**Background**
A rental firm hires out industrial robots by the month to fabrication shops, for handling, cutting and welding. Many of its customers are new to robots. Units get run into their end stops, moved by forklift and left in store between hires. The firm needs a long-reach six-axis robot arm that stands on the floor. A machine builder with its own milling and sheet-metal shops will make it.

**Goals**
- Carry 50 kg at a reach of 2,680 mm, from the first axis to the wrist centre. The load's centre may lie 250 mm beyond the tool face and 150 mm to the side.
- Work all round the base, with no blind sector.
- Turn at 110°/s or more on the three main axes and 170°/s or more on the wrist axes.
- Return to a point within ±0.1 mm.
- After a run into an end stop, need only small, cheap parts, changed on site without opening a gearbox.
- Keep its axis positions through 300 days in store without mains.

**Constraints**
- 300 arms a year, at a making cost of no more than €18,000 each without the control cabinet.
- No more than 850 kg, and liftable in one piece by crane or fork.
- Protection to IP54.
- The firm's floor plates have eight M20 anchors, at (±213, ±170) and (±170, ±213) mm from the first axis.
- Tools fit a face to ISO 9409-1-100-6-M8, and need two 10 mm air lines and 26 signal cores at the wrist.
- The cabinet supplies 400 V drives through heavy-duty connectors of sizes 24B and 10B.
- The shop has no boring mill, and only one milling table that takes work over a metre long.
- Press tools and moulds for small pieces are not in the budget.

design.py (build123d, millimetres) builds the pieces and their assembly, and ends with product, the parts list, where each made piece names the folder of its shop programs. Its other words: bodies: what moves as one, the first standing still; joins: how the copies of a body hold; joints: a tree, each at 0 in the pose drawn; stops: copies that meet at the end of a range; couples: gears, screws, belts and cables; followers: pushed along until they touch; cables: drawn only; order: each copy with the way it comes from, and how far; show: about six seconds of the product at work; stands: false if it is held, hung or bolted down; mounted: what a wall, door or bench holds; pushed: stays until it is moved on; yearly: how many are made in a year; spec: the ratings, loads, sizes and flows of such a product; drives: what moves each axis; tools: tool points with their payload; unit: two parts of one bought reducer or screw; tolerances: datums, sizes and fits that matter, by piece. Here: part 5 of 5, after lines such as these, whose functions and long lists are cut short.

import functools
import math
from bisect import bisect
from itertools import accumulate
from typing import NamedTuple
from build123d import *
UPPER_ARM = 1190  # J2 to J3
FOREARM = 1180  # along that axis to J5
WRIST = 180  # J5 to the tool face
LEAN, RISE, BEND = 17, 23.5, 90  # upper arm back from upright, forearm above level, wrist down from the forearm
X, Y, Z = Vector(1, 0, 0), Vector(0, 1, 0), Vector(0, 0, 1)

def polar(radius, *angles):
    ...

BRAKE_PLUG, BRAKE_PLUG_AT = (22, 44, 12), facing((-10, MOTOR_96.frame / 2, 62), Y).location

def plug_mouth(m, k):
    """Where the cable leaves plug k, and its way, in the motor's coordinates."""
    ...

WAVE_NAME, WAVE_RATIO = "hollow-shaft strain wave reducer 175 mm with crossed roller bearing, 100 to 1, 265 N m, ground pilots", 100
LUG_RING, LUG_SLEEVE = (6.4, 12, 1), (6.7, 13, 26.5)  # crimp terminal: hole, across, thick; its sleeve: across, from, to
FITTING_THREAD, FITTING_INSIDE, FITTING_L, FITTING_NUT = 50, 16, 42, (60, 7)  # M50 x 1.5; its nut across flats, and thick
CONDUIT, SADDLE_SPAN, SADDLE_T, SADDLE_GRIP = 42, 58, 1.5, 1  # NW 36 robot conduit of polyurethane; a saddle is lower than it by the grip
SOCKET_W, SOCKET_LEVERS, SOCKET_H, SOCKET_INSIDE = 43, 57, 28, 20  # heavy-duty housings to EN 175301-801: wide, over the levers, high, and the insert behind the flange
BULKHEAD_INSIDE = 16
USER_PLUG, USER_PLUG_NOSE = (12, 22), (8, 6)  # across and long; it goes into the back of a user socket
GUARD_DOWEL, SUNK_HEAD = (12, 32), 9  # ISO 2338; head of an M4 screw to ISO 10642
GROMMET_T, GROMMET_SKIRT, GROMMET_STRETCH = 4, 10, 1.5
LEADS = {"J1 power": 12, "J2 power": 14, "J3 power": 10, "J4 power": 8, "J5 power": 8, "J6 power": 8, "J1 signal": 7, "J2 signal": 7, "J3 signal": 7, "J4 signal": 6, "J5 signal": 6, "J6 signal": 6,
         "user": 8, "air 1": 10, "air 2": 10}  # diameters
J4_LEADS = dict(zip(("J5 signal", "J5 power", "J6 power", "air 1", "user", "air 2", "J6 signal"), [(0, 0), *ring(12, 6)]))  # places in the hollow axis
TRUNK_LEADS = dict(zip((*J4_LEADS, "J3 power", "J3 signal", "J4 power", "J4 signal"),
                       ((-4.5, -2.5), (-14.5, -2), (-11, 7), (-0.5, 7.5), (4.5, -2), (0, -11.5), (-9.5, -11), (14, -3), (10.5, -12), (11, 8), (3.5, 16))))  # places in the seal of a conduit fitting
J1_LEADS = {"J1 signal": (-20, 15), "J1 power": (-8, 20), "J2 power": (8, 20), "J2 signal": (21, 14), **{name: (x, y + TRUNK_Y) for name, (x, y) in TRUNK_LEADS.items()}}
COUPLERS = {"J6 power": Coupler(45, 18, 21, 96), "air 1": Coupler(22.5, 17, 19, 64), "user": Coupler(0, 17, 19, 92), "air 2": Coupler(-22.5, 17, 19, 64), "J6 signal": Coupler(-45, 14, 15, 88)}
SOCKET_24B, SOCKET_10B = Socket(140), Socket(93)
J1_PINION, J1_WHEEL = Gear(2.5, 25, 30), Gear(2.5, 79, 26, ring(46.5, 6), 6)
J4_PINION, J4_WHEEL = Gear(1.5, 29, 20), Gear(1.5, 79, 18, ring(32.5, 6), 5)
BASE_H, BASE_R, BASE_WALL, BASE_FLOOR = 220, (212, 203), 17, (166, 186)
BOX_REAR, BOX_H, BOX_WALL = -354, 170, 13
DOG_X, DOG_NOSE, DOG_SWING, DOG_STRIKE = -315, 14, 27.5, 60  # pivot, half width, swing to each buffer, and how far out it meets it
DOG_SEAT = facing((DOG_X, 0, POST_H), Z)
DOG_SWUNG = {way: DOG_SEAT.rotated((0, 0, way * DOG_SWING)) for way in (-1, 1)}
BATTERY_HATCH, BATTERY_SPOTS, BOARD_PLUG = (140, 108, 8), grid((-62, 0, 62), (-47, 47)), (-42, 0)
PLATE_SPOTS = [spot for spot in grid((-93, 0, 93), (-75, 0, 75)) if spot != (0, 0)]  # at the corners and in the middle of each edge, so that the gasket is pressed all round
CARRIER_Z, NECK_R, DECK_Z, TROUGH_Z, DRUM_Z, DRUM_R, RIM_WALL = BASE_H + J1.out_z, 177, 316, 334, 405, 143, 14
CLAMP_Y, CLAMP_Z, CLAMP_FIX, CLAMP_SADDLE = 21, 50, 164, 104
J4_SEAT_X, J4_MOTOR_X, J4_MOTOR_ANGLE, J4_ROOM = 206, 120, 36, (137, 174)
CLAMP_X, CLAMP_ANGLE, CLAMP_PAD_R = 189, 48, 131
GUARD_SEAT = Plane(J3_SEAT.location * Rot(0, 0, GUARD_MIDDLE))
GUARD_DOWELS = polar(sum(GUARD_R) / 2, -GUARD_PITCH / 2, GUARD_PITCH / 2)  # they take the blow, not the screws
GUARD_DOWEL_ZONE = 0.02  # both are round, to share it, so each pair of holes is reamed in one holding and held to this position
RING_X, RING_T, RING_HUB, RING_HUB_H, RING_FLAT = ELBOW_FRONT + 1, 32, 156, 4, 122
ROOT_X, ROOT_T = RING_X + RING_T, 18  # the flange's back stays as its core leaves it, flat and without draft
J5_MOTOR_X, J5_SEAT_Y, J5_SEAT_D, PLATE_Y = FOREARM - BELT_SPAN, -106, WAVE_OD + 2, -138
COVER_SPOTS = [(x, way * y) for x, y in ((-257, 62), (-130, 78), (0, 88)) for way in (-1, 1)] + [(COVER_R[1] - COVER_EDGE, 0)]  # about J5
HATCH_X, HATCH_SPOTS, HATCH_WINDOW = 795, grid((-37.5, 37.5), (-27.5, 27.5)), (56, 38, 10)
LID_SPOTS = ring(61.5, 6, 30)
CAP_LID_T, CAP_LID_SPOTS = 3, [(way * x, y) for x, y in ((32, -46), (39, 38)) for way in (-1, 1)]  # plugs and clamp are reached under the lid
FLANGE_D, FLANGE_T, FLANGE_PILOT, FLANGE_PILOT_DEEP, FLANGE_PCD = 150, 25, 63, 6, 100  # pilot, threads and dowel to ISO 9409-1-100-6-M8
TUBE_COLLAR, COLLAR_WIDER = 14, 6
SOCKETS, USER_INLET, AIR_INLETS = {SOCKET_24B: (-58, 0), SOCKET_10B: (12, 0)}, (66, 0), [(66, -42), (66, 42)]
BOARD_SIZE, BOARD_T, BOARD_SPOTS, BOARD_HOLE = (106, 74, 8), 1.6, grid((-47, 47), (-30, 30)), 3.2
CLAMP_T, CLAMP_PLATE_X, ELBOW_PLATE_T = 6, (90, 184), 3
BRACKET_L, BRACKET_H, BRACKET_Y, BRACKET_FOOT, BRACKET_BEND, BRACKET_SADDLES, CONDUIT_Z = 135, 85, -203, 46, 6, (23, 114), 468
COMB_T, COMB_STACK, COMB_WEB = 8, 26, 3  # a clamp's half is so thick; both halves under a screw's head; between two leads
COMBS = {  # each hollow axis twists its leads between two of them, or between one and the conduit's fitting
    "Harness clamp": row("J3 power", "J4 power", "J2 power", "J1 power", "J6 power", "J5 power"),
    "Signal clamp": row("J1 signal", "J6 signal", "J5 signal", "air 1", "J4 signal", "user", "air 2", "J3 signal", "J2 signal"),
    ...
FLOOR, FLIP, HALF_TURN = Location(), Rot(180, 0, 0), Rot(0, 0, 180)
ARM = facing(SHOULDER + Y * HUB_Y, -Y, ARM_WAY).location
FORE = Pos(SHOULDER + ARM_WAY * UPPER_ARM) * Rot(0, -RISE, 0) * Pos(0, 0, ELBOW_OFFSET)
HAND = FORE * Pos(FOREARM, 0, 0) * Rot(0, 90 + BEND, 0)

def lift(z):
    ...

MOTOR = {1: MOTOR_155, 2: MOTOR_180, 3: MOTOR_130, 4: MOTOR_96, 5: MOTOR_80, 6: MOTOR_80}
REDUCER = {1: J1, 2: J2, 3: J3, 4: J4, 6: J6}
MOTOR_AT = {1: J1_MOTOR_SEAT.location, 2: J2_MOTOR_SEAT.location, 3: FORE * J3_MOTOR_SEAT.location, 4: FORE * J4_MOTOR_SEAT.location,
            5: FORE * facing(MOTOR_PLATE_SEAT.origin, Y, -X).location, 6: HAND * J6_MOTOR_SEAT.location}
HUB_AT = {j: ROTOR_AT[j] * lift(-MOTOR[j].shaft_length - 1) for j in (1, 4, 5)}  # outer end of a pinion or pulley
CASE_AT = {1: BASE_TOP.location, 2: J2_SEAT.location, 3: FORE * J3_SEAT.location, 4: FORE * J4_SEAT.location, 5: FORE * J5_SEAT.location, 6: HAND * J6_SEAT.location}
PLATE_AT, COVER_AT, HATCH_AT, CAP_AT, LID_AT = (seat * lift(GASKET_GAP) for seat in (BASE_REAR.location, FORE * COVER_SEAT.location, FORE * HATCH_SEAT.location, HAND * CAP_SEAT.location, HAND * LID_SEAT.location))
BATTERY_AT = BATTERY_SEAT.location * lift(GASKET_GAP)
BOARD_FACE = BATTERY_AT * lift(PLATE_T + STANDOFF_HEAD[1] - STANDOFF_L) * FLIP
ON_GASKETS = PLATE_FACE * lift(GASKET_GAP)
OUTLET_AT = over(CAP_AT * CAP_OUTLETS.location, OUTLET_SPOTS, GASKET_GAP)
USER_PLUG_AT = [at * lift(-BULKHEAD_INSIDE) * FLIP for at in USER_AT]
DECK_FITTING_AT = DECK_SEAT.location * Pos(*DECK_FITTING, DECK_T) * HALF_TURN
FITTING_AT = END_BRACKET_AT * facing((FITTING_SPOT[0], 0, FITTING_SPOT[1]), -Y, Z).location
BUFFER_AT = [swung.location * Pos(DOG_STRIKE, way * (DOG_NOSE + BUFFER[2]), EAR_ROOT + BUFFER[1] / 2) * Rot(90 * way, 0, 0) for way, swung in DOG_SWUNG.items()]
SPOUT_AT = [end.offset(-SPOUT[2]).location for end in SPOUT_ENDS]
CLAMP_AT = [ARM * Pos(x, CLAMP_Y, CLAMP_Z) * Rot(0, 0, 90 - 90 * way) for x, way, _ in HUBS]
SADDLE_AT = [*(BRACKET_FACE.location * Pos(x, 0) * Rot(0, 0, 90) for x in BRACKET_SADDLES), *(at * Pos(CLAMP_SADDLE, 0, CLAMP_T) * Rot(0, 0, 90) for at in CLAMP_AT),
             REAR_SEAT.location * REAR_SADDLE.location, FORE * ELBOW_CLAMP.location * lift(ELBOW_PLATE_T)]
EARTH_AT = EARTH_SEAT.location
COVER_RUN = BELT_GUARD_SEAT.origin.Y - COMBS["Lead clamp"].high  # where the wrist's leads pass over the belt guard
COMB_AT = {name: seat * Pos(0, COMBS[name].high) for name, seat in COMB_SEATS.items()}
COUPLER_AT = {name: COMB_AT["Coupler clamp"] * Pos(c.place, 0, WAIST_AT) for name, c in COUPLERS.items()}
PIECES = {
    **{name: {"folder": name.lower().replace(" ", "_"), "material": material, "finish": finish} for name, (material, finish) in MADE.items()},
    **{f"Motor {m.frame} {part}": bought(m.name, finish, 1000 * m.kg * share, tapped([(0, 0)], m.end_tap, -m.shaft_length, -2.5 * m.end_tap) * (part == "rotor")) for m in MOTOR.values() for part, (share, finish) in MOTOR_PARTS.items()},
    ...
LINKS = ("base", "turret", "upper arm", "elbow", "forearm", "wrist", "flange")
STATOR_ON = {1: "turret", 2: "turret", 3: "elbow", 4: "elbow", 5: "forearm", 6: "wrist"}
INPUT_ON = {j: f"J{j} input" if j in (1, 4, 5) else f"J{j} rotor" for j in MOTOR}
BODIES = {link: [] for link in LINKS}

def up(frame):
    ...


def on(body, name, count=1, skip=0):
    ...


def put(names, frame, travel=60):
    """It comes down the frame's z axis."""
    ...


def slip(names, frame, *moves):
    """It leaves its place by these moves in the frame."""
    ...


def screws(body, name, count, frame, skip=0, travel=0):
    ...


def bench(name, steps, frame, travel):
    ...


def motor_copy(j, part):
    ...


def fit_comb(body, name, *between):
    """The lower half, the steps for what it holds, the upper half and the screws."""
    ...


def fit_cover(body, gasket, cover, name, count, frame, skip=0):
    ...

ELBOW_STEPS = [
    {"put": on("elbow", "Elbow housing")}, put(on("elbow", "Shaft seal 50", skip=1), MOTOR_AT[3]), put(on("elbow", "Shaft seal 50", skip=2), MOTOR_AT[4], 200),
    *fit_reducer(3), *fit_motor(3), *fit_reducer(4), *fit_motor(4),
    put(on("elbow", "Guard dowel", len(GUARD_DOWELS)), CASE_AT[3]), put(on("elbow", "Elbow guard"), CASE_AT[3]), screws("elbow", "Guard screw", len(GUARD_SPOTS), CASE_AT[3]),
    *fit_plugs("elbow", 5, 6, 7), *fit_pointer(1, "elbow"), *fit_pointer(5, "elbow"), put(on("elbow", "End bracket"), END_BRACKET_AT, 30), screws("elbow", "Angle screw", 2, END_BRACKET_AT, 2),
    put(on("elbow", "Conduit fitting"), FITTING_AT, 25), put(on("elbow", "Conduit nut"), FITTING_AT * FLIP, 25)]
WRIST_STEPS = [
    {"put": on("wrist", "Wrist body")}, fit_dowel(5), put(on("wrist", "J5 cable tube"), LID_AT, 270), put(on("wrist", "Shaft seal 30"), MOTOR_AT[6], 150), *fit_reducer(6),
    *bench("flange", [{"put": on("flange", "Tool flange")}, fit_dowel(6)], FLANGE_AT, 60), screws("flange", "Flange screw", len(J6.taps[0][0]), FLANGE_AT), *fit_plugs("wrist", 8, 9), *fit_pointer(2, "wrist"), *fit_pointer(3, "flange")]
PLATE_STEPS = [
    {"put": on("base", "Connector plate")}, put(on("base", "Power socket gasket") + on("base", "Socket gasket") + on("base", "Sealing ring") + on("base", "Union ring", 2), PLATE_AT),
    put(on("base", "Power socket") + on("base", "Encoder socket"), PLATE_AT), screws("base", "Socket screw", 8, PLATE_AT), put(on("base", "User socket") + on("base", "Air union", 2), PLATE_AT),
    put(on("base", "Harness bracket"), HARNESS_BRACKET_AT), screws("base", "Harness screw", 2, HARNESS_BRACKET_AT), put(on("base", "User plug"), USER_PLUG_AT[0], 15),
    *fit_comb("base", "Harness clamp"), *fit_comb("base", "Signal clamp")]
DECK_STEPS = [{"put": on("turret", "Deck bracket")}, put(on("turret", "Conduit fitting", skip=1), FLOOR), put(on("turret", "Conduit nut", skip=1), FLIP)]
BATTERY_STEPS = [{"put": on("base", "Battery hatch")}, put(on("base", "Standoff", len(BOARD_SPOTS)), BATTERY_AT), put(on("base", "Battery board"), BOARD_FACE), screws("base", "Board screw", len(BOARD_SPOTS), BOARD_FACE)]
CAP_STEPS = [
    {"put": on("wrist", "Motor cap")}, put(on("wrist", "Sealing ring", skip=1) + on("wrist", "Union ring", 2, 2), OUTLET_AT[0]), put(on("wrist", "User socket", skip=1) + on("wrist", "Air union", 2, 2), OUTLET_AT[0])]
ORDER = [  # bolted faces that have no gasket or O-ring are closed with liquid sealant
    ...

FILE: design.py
    put(on("wrist", "Cap gasket"), CAP_AT), put(on("wrist", "Cap lid"), CAP_AT), put(on("wrist", "Cap lid screw", len(CAP_LID_SPOTS)), CAP_AT),
    *fit_comb("forearm", "Coupler clamp", put(on("forearm", "Power coupler") + on("forearm", "Lead coupler") + on("forearm", "Encoder coupler") + on("forearm", "Air coupler", 2), COVER_AT)),
    *fit_comb("forearm", "Lead clamp"),  # closed with J5 in the middle of its range
    *(slip(on("upper arm", "Clamp plate", skip=k), at, (0, 0, 2), (-50, 0, 0), (0, 0, 120)) for k, at in enumerate(CLAMP_AT)), screws("upper arm", "Clamp plate screw", 4, ARM, travel=120),
    put(on("turret", "Saddle", 2) + on("upper arm", "Saddle", 2, 2), ARM, 120), put(on("turret", "Saddle screw", 4) + on("upper arm", "Saddle screw", 4, 4), ARM, 120),
    put(on("turret", "Saddle", skip=4), SADDLE_AT[4]), screws("turret", "Saddle screw", 2, SADDLE_AT[4], 8),
    put(on("elbow", "Elbow plate"), SADDLE_AT[-1]), put(on("elbow", "Saddle", skip=5), SADDLE_AT[-1]), screws("elbow", "Elbow saddle screw", 2, SADDLE_AT[-1]),
    put(on("base", "Earth lug"), EARTH_AT), put(on("base", "Earth washer"), EARTH_AT), screws("base", "Earth screw", 1, EARTH_AT),
    put(on("base", "Base gasket"), PLATE_AT), *bench("connector plate", PLATE_STEPS, PLATE_AT, 180), screws("base", "Plate screw", len(PLATE_SPOTS), PLATE_AT),
    put(on("base", "Battery gasket"), BATTERY_AT), *bench("battery hatch", BATTERY_STEPS, BATTERY_AT, 60), screws("base", "Battery hatch screw", len(BATTERY_SPOTS), BATTERY_AT),
    *fit_cover("wrist", "Wrist gasket", "Wrist lid", "Lid screw", len(LID_SPOTS), LID_AT, 1), *fit_cover("forearm", "Hatch gasket", "Forearm hatch", "Hatch screw", len(HATCH_SPOTS), HATCH_AT),
    *fit_cover("forearm", "Cover gasket", "Wrist cover", "Cover screw", len(COVER_SPOTS), COVER_AT)]

# ---------------------------------------------------------------- harness: a conduit from the turret to the elbow, and single leads at its ends
J1_FOOT = BASE_FLOOR[0] - 4  # under the J1 tube
CONDUIT_Y, CONDUIT_ON_ARM, CONDUIT_STRAIGHT = BRACKET_Y - CONDUIT / 2, CLAMP_Z + CLAMP_T + CONDUIT / 2, FITTING_L + 24
J1_CLEAR, J4_CLEAR = (end + TUBE_COLLAR + GROMMET_T for end in (DRUM_Z, ROOT_X + RING_HUB_H))  # the far side of each grommet
LOOP_Y, LOOP_R, LOOP_DROP = 70, 50, 20  # slack loops in the base: their middle, the bend up into the tube, and how far each lies under its seat in the clamp
SERVICE_X, SERVICE_R = 690, 42  # loops of the J5 motor's leads
BEND_R, CORES_R, BESIDE_MOTOR = 35, 25, -47  # bends and way in the wrist
FRAME = dict(zip(LINKS, (FLOOR, FLOOR, ARM, FORE, FORE, HAND)))


def via(body, *points, frame=None):
    return [(body, ((frame or FRAME[body]) * Pos(point)).position) for point in points]


def beside(way, across, above):
    """The same way, moved sideways and up."""
    ahead = [(b[1] - a[1]).normalized() for a, b in zip(way[:1] + way, way[1:] + way[-1:])]
    return [(body, at + (side := Z.cross(t).normalized()) * across + t.cross(side) * above) for (body, at), t in zip(way, ahead)]


def cable(d, way, finish="black rubber"):
    """At each point it runs along the circle through that point and its neighbours."""
    chords = [b[1] - a[1] for a, b in zip(way, way[1:])]
    ahead = [(a / a.length**2 + b / b.length**2).normalized() for a, b in zip(chords[:1] + chords, chords + chords[-1:])]
    return {"d": d, "finish": finish, "through": [[body, list(at), list(t)] for (body, at), t in zip(way, ahead)]}


def lead(name, way):
    return cable(LEADS[name], way, "white plastic" if "air" in name else "black rubber")


def to_plug(name):
    """A motor's first plug takes the power, its second encoder and brake."""
    j = int(name[1])
    return via(STATOR_ON[j], (0, 0, 4), (0, 0, 0), frame=MOTOR_AT[j] * plug_mouth(MOTOR[j], "signal" in name))


def clamped(body, clamp, name):
    return via(body, *((COMBS[clamp].seats[name][0], 0, run) for run in (-COMB_T / 2, 0, COMB_T / 2)), frame=COMB_AT[clamp])


def through_j1(name):
    """From behind the connector plate through its seat in a clamp, round a slack loop that lets the plate be drawn out and J1 twist, and up the J1 tube."""
    (x, y), (clamp, socket, side) = J1_LEADS[name], ("Harness clamp", SOCKET_24B, 1) if "power" in name else ("Signal clamp", SOCKET_10B, -1)
    seat = clamped("base", clamp, name)
    height = seat[0][1].Z
    inlets = {"user": (*USER_INLET, BULKHEAD_INSIDE + USER_PLUG[1]), "air 1": (*AIR_INLETS[0], BULKHEAD_INSIDE), "air 2": (*AIR_INLETS[1], BULKHEAD_INSIDE)}
    across, above, depth = inlets.get(name, (SOCKETS[socket][0], (height - BOX_H / 2) * socket.flange / 150, SOCKET_INSIDE))
    z, radius = height - LOOP_DROP, LOOP_Y - side * y
    loop = [(x + LOOP_R + u, side * (LOOP_Y + v), z) for u, v in polar(radius, 90, 60, 30, 0, -30, -60)]
    riser = [(x + LOOP_R + u, y, z + LOOP_R + v) for u, v in polar(LOOP_R, 270, 240, 210, 180)]
    way = via("base", (across, above, -depth), (across, above, -depth - 4), frame=ON_GASKETS) + seat + via("base", (-90, side * (LOOP_Y + radius) / 1.6, z), *loop, *riser, (x, y, J1_FOOT))
    return way + via("turret", (x, y, J1_CLEAR - GROMMET_T), (x, y, J1_CLEAR))


def to_turret_motor(name, *onward):
    return lead(name, through_j1(name) + clamped("turret", "Deck clamp", name) + via("turret", *onward) + to_plug(name))


# The conduit between its fittings. It turns with the turret, and its loop there never flexes; at the elbow it bows out from the arm
TRUNK = (via("turret", (-19, -16, 553), (-63, -16, 572), (-120, -12, 546), (-174, -28, 502))
         + via("turret", *((0, y, CONDUIT / 2) for y in (8, -8)), frame=SADDLE_AT[4])
         + via("turret", (-184, -160, 473), (-138, -207, 470), *((x, CONDUIT_Y, CONDUIT_Z) for x in (-70, 0, BRACKET_SADDLES[1], BRACKET_L - 5)), (213, CONDUIT_Y - 6, 500), (267, CONDUIT_Y - 6, 557))
         + via("upper arm", (-5, 6, 94), (50, 9, 83), *((x, CLAMP_Y, CONDUIT_ON_ARM) for x in (CLAMP_SADDLE - 10, CLAMP_SADDLE + 30, CLAMP_FIX + 20)), (340, 46, 76), (620, 66, 76), (880, 48, 74),
               *((UPPER_ARM - x, CLAMP_Y, CONDUIT_ON_ARM) for x in (CLAMP_FIX + 20, CLAMP_SADDLE + 30, CLAMP_SADDLE - 10)), (UPPER_ARM - 35, 7, 95))
         + via("elbow", (42, -286, -178), (72, -302, -143), (154, -269, -38), (178, -212, 12))
         + via("elbow", *((0, y, CONDUIT / 2) for y in (-14, 14)), frame=SADDLE_AT[-1])
         + via("elbow", (CLAMP_X, 0, 155), (CLAMP_X, 122, 110), (188, 168, 10), (160, 150, -70)) + via("elbow", (0, 0, CONDUIT_STRAIGHT), frame=FITTING_AT))


def to_elbow(name, onward):
    """In one length from the base, through J1, both fittings and the conduit; in there it is drawn on the middle line"""
    seal = [(*TRUNK_LEADS[name], z) for z in (-FITTING_INSIDE, 2 - FITTING_INSIDE, 6, 8)]
    return lead(name, through_j1(name) + via("turret", *seal, frame=DECK_FITTING_AT) + TRUNK + via("elbow", *seal[::-1], frame=FITTING_AT) + onward)


def through_j4(name, onward):
    """From the conduit's end through the J4 tube and the clamp on the ring."""
    way = via("elbow", (-20, 104, -117), (-62, 84, -108), (-84, 42, -78), (-68, 2, -42), (-22, -16, -14), (45, -10, -3), (J4_MOTOR_X - 10, 0, 0)) + via("forearm", (J4_CLEAR - GROMMET_T, 0, 0), (J4_CLEAR, 0, 0))
    return to_elbow(name, beside(way, *J4_LEADS[name])[1:] + clamped("forearm", "Ring clamp", name) + onward)


def to_j5_motor(name, y, way):
    """Round a loop that pays out 260 mm, so that the motor is plugged in outside the forearm."""
    loop = [(SERVICE_X + u, y + 1.5 * k, way * v) for k, (u, v) in enumerate(polar(SERVICE_R, *range(90, -271, -45)))]
    return through_j4(name, via("forearm", (520, y - 8, way * 22), *loop, (840, 26, way * 27)) + to_plug(name))


def wrist_leads(name, x, height, gap, end):
    """It rises through the window behind the J5 motor to a coupler on the belt guard. Its second length goes through the lead clamp, at (x, height) through the J5 tube, and up beside the J6 motor."""
    z, half, window, low = COUPLERS[name].place, COUPLERS[name].length / 2, J5_MOTOR_X - 53, COVER_RUN + BEND_R
    first = via("forearm", (540, -36 + 18 * (name == "J6 signal"), 0.55 * z), (window - 110, -36, 0.46 * z), (window - 45, -58, 0.44 * z), (window - 12, -89, 0.44 * z), (window, -133, 0.46 * z),
                *((window + BEND_R + u, low + v, share * z) for share, (u, v) in zip((0.6, 0.72, 0.86, 0.98), polar(BEND_R, 180, 210, 240, 270))))
    first += via("forearm", (0, 0, -half), (0, 0, 8 - half), frame=COUPLER_AT[name])
    second = via("forearm", (0, 0, half - 8), (0, 0, half), frame=COUPLER_AT[name]) + clamped("forearm", "Lead clamp", name)
    second += via("forearm", *((FOREARM + height - BEND_R + u, low + v, share * (z + x) - x) for share, (u, v) in zip((0.3, 0.15, 0.04, 0), polar(BEND_R, 270, 300, 330, 360))),
                  (FOREARM + (height - x) * math.sqrt(0.5), J5_SEAT_Y - 27, -(height + x) * math.sqrt(0.5)))
    second += via("wrist", (x, BESIDE_MOTOR - BEND_R - 2, height), *((x + (gap - x) * n * n / 16, BESIDE_MOTOR - BEND_R + u, height - BEND_R + v) for n, (u, v) in enumerate(polar(BEND_R, 90, 60, 30, 0))),
                  (gap, BESIDE_MOTOR + abs(gap) / 20, -62))
    return through_j4(name, first), lead(name, second + end)


def to_cap_clamp(name):
    seat = clamped("wrist", "Cap clamp", name)
    x, y, z = (HAND.inverse() * Pos(seat[0][1])).position
    return via("wrist", *((x, y + u, z + CORES_R + v) for u, v in polar(CORES_R, 180, 210, 240))) + seat


def to_air_outlet(k):
    """Over the J6 motor and the clamp."""
    end = (HAND.inverse() * OUTLET_AT[k]).position
    return via("wrist", *((end.X * share, BESIDE_MOTOR + BEND_R + u, end.Z + BEND_R + v) for share, (u, v) in zip((0.48, 0.52, 0.66, 0.85), polar(BEND_R, 180, 210, 240, 270))), *(end - Y * (BULKHEAD_INSIDE + run) for run in (4, 0)))


# Twist each way from the middle of the range. J1: 180 degrees over 0.8 m; J4: 170 over 0.6 m; the sheathed leads are sold for 360 a metre.
# J5: 125 degrees over the 0.2 m in and next to its tube, 600 a metre. So from the couplers on, the three electric leads are loose robot cores in braided sleeves, which take 720 a metre,
# and the air tubes turn in their rotary unions.
CABLES = [
    cable(CONDUIT, via("turret", (0, 0, 8), (0, 0, FITTING_L), frame=DECK_FITTING_AT) + TRUNK + via("elbow", (0, 0, FITTING_L), (0, 0, 8), frame=FITTING_AT)),
    to_turret_motor("J1 power", (-13, 28, 556), (-41, 24, 607), (-100, 27, 627), (-137, 56, 631)),
    to_turret_motor("J1 signal", (-20, 41, 545), (-6, 43, 600), (-12, 36, 665), (-24, 56, 702), (-50, 84, 707)),
    to_turret_motor("J2 power", (16, 33, 535), (48, 32, 574), (95, 38, 582), (140, 90, 595), (166, 200, 626)),
    to_turret_motor("J2 signal", (48, 24, 543), (95, 24, 555), (130, 90, 555), (160, 300, 550), (178, 388, 570)),
    # earth, from the base to the power socket; it is long enough for the plate to be drawn right out
    cable(4, via("base", *((LUG_SLEEVE[2] + run, 0, LUG_SLEEVE[0] / 2 - 0.5) for run in (0, 4)), frame=EARTH_AT)
          + via("base", (-306, 24, 28), (-266, 28, 22), (-226, 54, 30), (-210, 70, 80), (-232, 78, 136), (-290, 72, 142))
          + via("base", *((SOCKETS[SOCKET_24B][0], 50, -SOCKET_INSIDE - run) for run in (6, 0)), frame=ON_GASKETS), "#9acd32 plastic"),
    # battery board to the encoder socket, with slack for the hatch
    cable(6, via("base", *((*BOARD_PLUG, BOARD_T + run) for run in (7, 30)), frame=BOARD_FACE) + via("base", (-246, 72, 118), (-274, 54, 138), (-290, 42, 172), (-294, 10, 196), (-294, -20, 176), (-297, -26, 142), (-307, -25, 121))
          + via("base", *((SOCKETS[SOCKET_10B][0] + 11, 27, -SOCKET_INSIDE - run) for run in (4, 0)), frame=ON_GASKETS), "red plastic"),
    to_elbow("J3 power", via("elbow", (-66, 140, -116), (-112, 190, -118), (-121, 226, -152)) + to_plug("J3 power")),
    to_elbow("J3 signal", via("elbow", (-46, 136, -130), (-62, 190, -134), (-60, 270, -144), (-56, 295, -176)) + to_plug("J3 signal")),
    to_elbow("J4 power", via("elbow", (-48, 123, -100), (-70, 124, -68), (-62, 122, -37)) + to_plug("J4 power")),
    to_elbow("J4 signal", via("elbow", (-42, 104, -88), (-50, 72, -62), (-43, 54, -42), (-39, 57, -24)) + to_plug("J4 signal")),
    # J4's brake pair leaves its signal cable for a plug of its own
    cable(4, via("elbow", (-43, 54, -42), (-38, 40, -18), (-20, 24, 12)) + via("elbow", *((0, -BRAKE_PLUG[1] / 2 - run, BRAKE_PLUG[2] / 2) for run in (12, 0)), frame=MOTOR_AT[4] * BRAKE_PLUG_AT)),
    to_j5_motor("J5 power", 20, 1), to_j5_motor("J5 signal", -4, -1),
    *wrist_leads("J6 power", -12, 1, -20, to_cap_clamp("J6 power") + to_plug("J6 power")), *wrist_leads("J6 signal", 12, 1, 20, to_cap_clamp("J6 signal") + to_plug("J6 signal")),
    *wrist_leads("user", 0, -3, 0, to_cap_clamp("user") + via("wrist", *((0, 0, USER_PLUG[1] + run) for run in (4, 0)), frame=USER_PLUG_AT[1])),
    *wrist_leads("air 1", -6, 9, -9.5, to_air_outlet(2)), *wrist_leads("air 2", 6, 9, 9.5, to_air_outlet(0))]

# ---------------------------------------------------------------- axes: frame, range from the pose, degrees a second, rated and peak N m
SQUARE = RISE - LEAN  # how far the forearm stands above square to the upper arm
# The controller sets each acceleration by load and reach, so that these torques and the reducers' tilting moments are kept; stretched out with 50 kg, the arm starts gently.
AXES = {1: (CASE_AT[1], (-180, 180), 130, 3000, 7500), 2: (CASE_AT[2] * FLIP, (LEAN - 75, LEAN + 160), 125, 4900, 12000), 3: (CASE_AT[3], (-80 - SQUARE, 165 - SQUARE), 124, 1570, 3900),
        4: (CASE_AT[4], (-170, 170), 224, 300, 900), 5: (CASE_AT[5], (-125 - BEND, 125 - BEND), 190, 250, 560), 6: (CASE_AT[6], (-360, 360), 285, 150, 410)}


def hinge(name, carried_by, moves, frame, way, **more):
    return {"name": name, "type": "hinge", "on": carried_by, "moves": moves, "at": list(frame.position), "axis": up(way), **more}


product = {
    "name": "Six-axis floor robot, 50 kg at 2,680 mm",
    "yearly": 300,
    "pieces": PIECES,
    "bodies": BODIES,
    "joins": [  # seals, m6 dowels and standoffs are drawn at their nominal size; the standoffs are clinched
        ["Shaft seal 70-1", "Base-1", "press"], ["Shaft seal 50-1", "Turret-1", "press"], ["Shaft seal 50-2", "Elbow housing-1", "press"], ["Shaft seal 50-3", "Elbow housing-1", "press"], ["Shaft seal 30-1", "Wrist body-1", "press"],
        *([f"Carrier dowel-{k}", f"{link}-1", "press"] for k, link in enumerate(("Turret", "Upper arm", "Upper arm", "Forearm ring", "Tool flange"), 1)), ["Wrist dowel-1", "Wrist body-1", "press"],
        ["Forearm dowel-1", "Forearm ring-1", "press"], ["Forearm diamond dowel-1", "Forearm-1", "press"],
        *([f"Guard dowel-{k}", "Elbow housing-1", "press"] for k in (1, 2)), *([f"User plug-{k}", f"User socket-{k}", "press"] for k in (1, 2)),
        *([f"Standoff-{k + 1}", "Battery hatch-1", "press"] for k in range(len(BOARD_SPOTS))), ["Belt grommet-1", "Belt guard-1", "press"],
        *([f"Stop buffer-{k + 1}", "Base-1", "glue"] for k in range(len(BUFFER_AT))), *([f"Drain spout-{k + 1}", "Turret-1", "glue"] for k in range(len(SPOUT_AT))),
        ["J1 cable tube-1", "Turret-1", "press"], ["J4 cable tube-1", "Forearm ring-1", "press"], ["J5 cable tube-1", "Wrist body-1", "press"], *([f"J{j} grommet-1", f"J{j} cable tube-1", "press"] for j in (1, 4))],
    "joints": [*(hinge(f"J{j}", LINKS[j - 1], LINKS[j], frame, frame, range=list(span)) for j, (frame, span, *_) in AXES.items()),
               *(hinge(f"J{j} rotor", STATOR_ON[j], f"J{j} rotor", MOTOR_AT[j], AXES[j][0]) for j in AXES),
               *(hinge(f"J{j} input", STATOR_ON[j], f"J{j} input", CASE_AT[j], CASE_AT[j]) for j in HUB_AT),
               hinge("dog", "base", "dog", DOG_SEAT.location, FLOOR, range=[-DOG_SWING, DOG_SWING])],
    "stops": [{"joint": "dog", "at": way * DOG_SWING, "between": ["Stop dog-1", f"Stop buffer-{k}"]} for k, way in enumerate(DOG_SWUNG, 1)],
    "followers": [{"joint": "dog", "between": ["Stop dog-1", "Stop peg-1"], "pushed": True}],
    "couples": [*({"follows": INPUT_ON[j], "drive": f"J{j}", "ratio": -g.ratio if j == 3 else g.ratio, "between": [f"J{j} reducer input-1", f"J{j} reducer stage-1"], "unit": True} for j, g in REDUCER.items()),
                {"follows": "J5 input", "drive": "J5", "ratio": -WAVE_RATIO, "between": ["J5 reducer input-1", "J5 reducer carrier-1"], "unit": True},
                *({"follows": f"J{j} rotor", "drive": f"J{j} input", "ratio": -big.teeth / small.teeth, "between": [f"J{j} pinion-1", f"J{j} centre gear-1"]} for j, small, big in ((1, J1_PINION, J1_WHEEL), (4, J4_PINION, J4_WHEEL))),
                {"follows": "J5 rotor", "drive": "J5 input", "between": ["Motor pulley-1", "J5 pulley-1"], "belt": "Belt-1"}],
    "drives": [{"joint": f"J{j}", "by": [motor_copy(j, "stator"), motor_copy(j, "rotor")], "rated": rated, "peak": peak, "speed": speed, "brake": True} for j, (_, _, speed, rated, peak) in AXES.items()],
    "tools": [{"on": "Tool flange-1", "at": list((HAND * lift(WRIST)).position), "payload_kg": 50}],
    # Electrics. The cabinet, left out, holds the mains switch, the fuses and six servo drives on 400 V three-phase (12 kVA), and feeds the arm through the two sockets on the base.
    #   Motor rails, 0 to 400 V from each drive, by the power socket; rated / the drive's limit: J2 26 / 58 A on 4 x 4 mm2 (70 A contacts), J1 16 / 39 A on 4 x 2.5 mm2 (70 A contacts),
    #   J3 8.5 / 20 A on 4 x 1.5 mm2 (40 A contacts), J4 4.5 / 13 A, J5 3 / 6.7 A and J6 3 / 5.9 A on 4 x 0.75 mm2 (16 A contacts).
    #   The limits give the peak torques of the axes, at 80 % efficiency (J5 65 %).
    #   Earth: from the power socket's earth contact to a screw of its own in the base, and by a core of each power cable to that motor's housing. Along the upper arm all leads are sheathed and lie in the conduit.
    #   Each motor's signal cable comes from the encoder socket (six poles an axis) and has four pairs:
    #     brake rail, 24 V 1 A from that drive's brake output; encoder rail, 5 V 0.2 A from that drive; data, which also carries the motor's thermal protector;
    #   User rail, 24 V 1 A, and signals: 26 cores from the user socket on the base to the one on the motor cap, beside two 10 mm air lines.
    #   The stop buttons on cabinet and pendant open two contactors in series: the motor and brake rails drop, and all six brakes close.
    "cables": CABLES,
    "order": ORDER,
    "show": [
        {"move": {"J1": -70, "J2": 50, "J3": -15, "J5": -40}, "seconds": 1.3},
        {"move": {"J1": 0, "J2": 20, "J3": 10, "J4": 90, "J5": -120, "J6": -180}, "seconds": 1.3},
        {"move": {"J1": 70, "J2": 55, "J3": -10, "J4": 0, "J5": -42, "J6": 180}, "seconds": 2},
        {"move": {"J1": 0, "J2": 0, "J3": 0, "J5": 0, "J6": 0}, "seconds": 1.4}],
    "tolerances": {name: {"features": [{"at": list(inside.from_local_coords(spot)), "size": "H7", "position": GUARD_DOWEL_ZONE} for spot in GUARD_DOWELS]}
                   for name, inside in (("Elbow housing", GUARD_SEAT.offset(-GUARD_DOWEL[1] / 4)), ("Elbow guard", Plane.XY.offset(GUARD_DOWEL[1] / 4)))},
    "stands": False,
    "mounted": ["Base-1"],
    "spec": {"grams": 728000, "volts": 400, "ip": 54, "mates": [["Tool flange-1", f"PCD {FLANGE_PCD}"]]},
}
